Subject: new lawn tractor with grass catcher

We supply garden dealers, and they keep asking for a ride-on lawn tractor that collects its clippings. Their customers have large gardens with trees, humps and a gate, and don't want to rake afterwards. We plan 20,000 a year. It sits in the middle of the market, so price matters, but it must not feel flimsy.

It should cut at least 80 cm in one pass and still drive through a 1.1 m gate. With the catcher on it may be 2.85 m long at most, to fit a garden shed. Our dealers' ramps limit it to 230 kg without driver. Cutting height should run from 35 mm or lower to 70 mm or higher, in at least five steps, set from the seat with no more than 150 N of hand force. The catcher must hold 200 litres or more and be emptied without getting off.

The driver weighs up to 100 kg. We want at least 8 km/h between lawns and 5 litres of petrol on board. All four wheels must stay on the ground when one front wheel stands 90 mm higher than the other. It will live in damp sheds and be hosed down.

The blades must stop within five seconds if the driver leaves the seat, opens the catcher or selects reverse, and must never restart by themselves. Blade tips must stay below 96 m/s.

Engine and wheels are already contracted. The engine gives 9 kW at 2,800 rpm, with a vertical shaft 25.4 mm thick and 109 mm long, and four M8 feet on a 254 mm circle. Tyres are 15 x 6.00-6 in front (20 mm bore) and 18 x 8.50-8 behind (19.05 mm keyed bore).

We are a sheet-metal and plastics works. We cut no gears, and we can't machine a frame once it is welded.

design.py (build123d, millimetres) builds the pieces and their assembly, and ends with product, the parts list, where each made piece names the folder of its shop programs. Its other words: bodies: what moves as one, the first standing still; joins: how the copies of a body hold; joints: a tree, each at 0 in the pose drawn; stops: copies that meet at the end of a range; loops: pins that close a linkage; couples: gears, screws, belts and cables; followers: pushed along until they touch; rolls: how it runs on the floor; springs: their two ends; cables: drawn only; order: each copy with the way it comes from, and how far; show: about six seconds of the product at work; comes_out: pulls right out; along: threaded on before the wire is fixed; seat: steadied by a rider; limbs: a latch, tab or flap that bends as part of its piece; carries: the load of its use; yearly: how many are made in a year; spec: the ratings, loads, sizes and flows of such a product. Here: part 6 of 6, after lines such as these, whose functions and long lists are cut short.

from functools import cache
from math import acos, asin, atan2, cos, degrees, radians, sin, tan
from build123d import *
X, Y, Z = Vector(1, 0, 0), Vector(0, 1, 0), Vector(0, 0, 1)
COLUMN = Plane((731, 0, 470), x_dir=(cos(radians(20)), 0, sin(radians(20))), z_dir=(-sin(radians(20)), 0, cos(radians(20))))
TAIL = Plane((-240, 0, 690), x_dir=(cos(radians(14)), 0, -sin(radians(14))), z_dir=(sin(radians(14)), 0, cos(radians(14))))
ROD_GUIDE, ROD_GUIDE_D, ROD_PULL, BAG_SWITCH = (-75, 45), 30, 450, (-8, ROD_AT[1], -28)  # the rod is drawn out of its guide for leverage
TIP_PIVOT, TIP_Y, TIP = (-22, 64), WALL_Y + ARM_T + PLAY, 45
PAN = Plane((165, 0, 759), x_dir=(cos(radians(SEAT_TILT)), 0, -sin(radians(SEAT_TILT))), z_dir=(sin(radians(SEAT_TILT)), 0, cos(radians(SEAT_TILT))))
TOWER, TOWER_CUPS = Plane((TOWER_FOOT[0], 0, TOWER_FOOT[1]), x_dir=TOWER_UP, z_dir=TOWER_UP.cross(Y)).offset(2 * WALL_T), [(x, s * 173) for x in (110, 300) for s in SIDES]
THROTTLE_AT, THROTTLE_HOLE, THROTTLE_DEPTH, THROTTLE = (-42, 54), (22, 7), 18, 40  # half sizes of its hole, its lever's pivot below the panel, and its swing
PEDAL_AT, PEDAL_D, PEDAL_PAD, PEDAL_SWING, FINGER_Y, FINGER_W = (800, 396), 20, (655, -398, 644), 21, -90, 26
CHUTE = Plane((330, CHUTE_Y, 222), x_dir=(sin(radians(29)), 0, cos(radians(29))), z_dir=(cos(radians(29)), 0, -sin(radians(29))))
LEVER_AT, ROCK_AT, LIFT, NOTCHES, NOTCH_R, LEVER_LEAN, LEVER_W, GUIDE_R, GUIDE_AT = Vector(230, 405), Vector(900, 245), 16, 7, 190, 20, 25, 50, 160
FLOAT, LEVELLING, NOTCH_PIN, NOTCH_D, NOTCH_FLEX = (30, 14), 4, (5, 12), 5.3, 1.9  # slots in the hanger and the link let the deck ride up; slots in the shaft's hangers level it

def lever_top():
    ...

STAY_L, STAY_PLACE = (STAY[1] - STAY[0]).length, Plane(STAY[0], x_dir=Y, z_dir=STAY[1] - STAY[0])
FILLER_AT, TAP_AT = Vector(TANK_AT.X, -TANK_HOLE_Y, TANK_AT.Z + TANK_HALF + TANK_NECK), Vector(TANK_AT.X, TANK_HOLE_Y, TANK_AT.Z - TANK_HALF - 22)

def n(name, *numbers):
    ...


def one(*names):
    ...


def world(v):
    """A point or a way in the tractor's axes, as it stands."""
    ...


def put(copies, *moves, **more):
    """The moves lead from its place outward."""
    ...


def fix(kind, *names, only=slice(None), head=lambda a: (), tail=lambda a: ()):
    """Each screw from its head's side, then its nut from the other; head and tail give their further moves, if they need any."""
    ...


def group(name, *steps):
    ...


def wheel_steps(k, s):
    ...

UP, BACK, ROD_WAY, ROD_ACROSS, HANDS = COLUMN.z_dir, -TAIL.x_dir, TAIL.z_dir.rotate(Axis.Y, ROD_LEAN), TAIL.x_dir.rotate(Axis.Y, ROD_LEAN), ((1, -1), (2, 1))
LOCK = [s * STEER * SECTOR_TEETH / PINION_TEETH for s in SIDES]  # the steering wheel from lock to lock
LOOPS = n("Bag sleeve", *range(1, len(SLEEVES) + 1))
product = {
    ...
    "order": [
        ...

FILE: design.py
        put(n("Battery pad", 4, 5), Z * 30), put("Battery", Z * 200), group("strap", put("Battery strap"), put(n("Battery pad", 1, 2, 3), Z * -170)), put("@strap", Z * 180), *fix("Screw M5", "strap"),
        group("rear plate", put("Rear plate"), put(n("Chute hook", 1, 2), BACK * 20)), put("@rear plate", BACK * 60), *fix("Bolt", "rear plate"), put("Chute", TAIL.z_dir * 4.5, CHUTE.z_dir * -800),

        put(n("Catcher support", 1, 2), TAIL.z_dir * 200), *fix("Bolt", "support foot"), put("Catcher switch", BACK * 45), put("Grommet", Y * -10),
        group("seat deck", put("Seat deck"), put(n("Cover bracket", 1, 2), X * 30), put(n("Seat bracket", 1, 2), Z * 20), *fix("Bolt", "seat bracket"), put("Seat switch", Z * 40), put(n("Spring cap", 1, 3), Z * 20), *fix("Screw M5", "spring cap")),
        put("@seat deck", Z * 60), *fix("Bolt", "seat deck", "support top", tail=lambda a: [X * 420]), put("Fuse holder", Y * 40), put("Starter relay", Y * 20), *fix("Screw M5", "relay"), put("Shelf-1", Z * 200), *fix("Bolt", "lower shelf"), put(n("Tank grommet", 1, 2), Z * 12),
        group("tank", put("Tank"), put("Fuel tap", Z * -12)), put("@tank", Z * 230), group("shelf", put("Shelf-2"), put(n("Tank grommet", 3, 4), Z * -12)), put("@shelf", Z * 60), *fix("Bolt", "upper shelf"), put("Tank cap", Z * 20),
        put("Dash top", UP * 200), *fix("Bolt", "dash top"), put("Bush-7", UP * 190), put("Tower cover", TOWER.z_dir * 70), *fix("Screw", "tower", head=lambda a: [a * 50]),
        put("Fender shell", Z * 450), *fix("Screw M5", "fender", tail=lambda a: [Z * -45, X * 500]),
        put("Centre cover", Vector(-58, 0, 212), Vector(-200, 0, 450)), *fix("Screw M5", "centre cover", "cover top"), put("Left mat", Z * 15),
        group("dashboard", put("Dashboard"), put(one("Key switch", "Blade switch", "LED lens"), UP * 40), put(one("Throttle control", "Throttle lever"), UP * 40), put("Interlock board", UP * -110), put(n("Board screw", 1, 2), UP * -12)), put("@dashboard", UP * 250),
        *(step for k, s in HANDS for step in fix("Screw M5", "dashboard", only=slice(k - 1, k), head=lambda a: [a * 60], tail=lambda a: [a * -150, Z * -135, X * 200, Y * s * 300])),
        put("Steering wheel", UP * 65), put(n("Spring pin", 7, 8), COLUMN.x_dir * 62),
        put("Gear knob", Z * 30), put("Lever grip", lever_top()[1].y_dir * 85), put(n("Seat spring", 1, 2), Z * 20), put(n("Spring cap", 2, 4), Z * 20),
        group("seat", put("Seat pan"), put("Weld nut", PAN.z_dir * 10), put("Seat plate", PAN.z_dir * -10), *fix("Pivot screw", "slide"), put("Seat knob", PAN.z_dir * -22), put("Seat", (X + Z) * 45)), put("@seat", Z * 60), *fix("Pivot screw", "seat", tail=lambda a: [X * 250]),
        group("hood", put("Upper hood"), put("Right lens", X * -10 - Z * 4, Z * -200), put("Left lens", X * -10 - Z * 4, Z * -200), put("Right grille", Y * 30), put("Left grille", Y * -30), put(n("Lamp", 1, 2), Z * -30), *fix("Screw", "lamp"),
              put("Hood nose", Z * -60), *fix("Screw", "nose"), put("Hood hinge", X * -30), *fix("Screw", "hinge"), put("Right hood side", Y * -60), put("Left hood side", Y * 60),
              *(step for k, s in HANDS for step in fix("Screw", "hood side", only=slice(3 * k - 3, 3 * k), head=lambda a: [Y * -s * 60])), *fix("Screw", "cheek")), put("@hood", Z * 560), *fix("Pivot screw", "hood"),

        group("lid", put("Catcher lid"), put("Catcher handle", TAIL.z_dir * 60), put(n("End washer", 6, 7), TAIL.z_dir * -20), *fix("Bolt", "handle")),
        group("catcher", put("Mouth hoop"), put(n("Catcher stay", 1, 2), STAY_PLACE.z_dir.rotate(Axis.Y, 14) * 20), put("Top hoop", BACK * 60), put("Rod arm", BACK * 25 - TAIL.z_dir * 7), put("Rod guide", Y * -60), put(n("Catcher lug", 1, 2), BACK * 25 + TAIL.z_dir * 17),
              put(n("Floor bow", 1, 2), BACK * 24 - TAIL.z_dir * 21), *fix("Pivot screw", "catcher"), put(LOOPS, in_place="wound")),  # wrapped round the frame and stitched
        put("@catcher", TAIL.z_dir * 13, BACK * 24, BACK * 20 - TAIL.z_dir * 23, BACK * 100), put("@lid", TAIL.z_dir * 30, BACK * 700), *fix("Screw", "lid"),
        group("rod", put("Tipping rod"), put("Spring pin-9", ROD_ACROSS * 32), put("Rod grip", ROD_WAY * 105)), put("@rod", ROD_WAY * 630), put("Spring pin-10", ROD_ACROSS * 32),
        put("Bag wrap", BACK * 30 - TAIL.z_dir * 30), put("Bag side-1", Y * -4, TAIL.z_dir * -640), put("Bag side-2", Y * 4, TAIL.z_dir * -640), *(step for k, s in HANDS for step in wheel_steps(k, s))],
    "show": [
        {"move": {"notch": NOTCH_FLEX}, "seconds": 0.2}, {"move": {"lift": LIFT}, "seconds": 0.8}, {"move": {"notch": 0}, "seconds": 0.2}, {"light": True, "seconds": 0.2}, {"move": {"throttle": THROTTLE}, "seconds": 0.2},
        {"move": {"crank": 2880}, "seconds": 2.5, "steady": True}, {"move": {"column": LOCK[1], "beam": 0}, "seconds": 0.8}, {"move": {"pedal": PEDAL_SWING}, "seconds": 0.4},
        {"move": {"rod": ROD_PULL}, "seconds": 0.4}, {"move": {"catcher": TIP}, "seconds": 1.2}],
    "carries": [{"on": ["Seat-1"], "newtons": 1000}],
    "spec": {"size": [2570, 980, 1200], "grams": 208000, "volts": 12, "flows": [{"of": "petrol", "bar": 0.03, "in": world(FILLER_AT - Z * 6), "out": world(TAP_AT - Z * 36), "bore": 4}],
             "work": [{"drive": "column", "by": "arm", "out": "left stub", "travel": 80}, {"drive": "pedal", "by": "foot", "out": "idler arm", "travel": 15}, {"drive": "lift", "by": "arm", "out": "rock shaft", "travel": 15}]}}
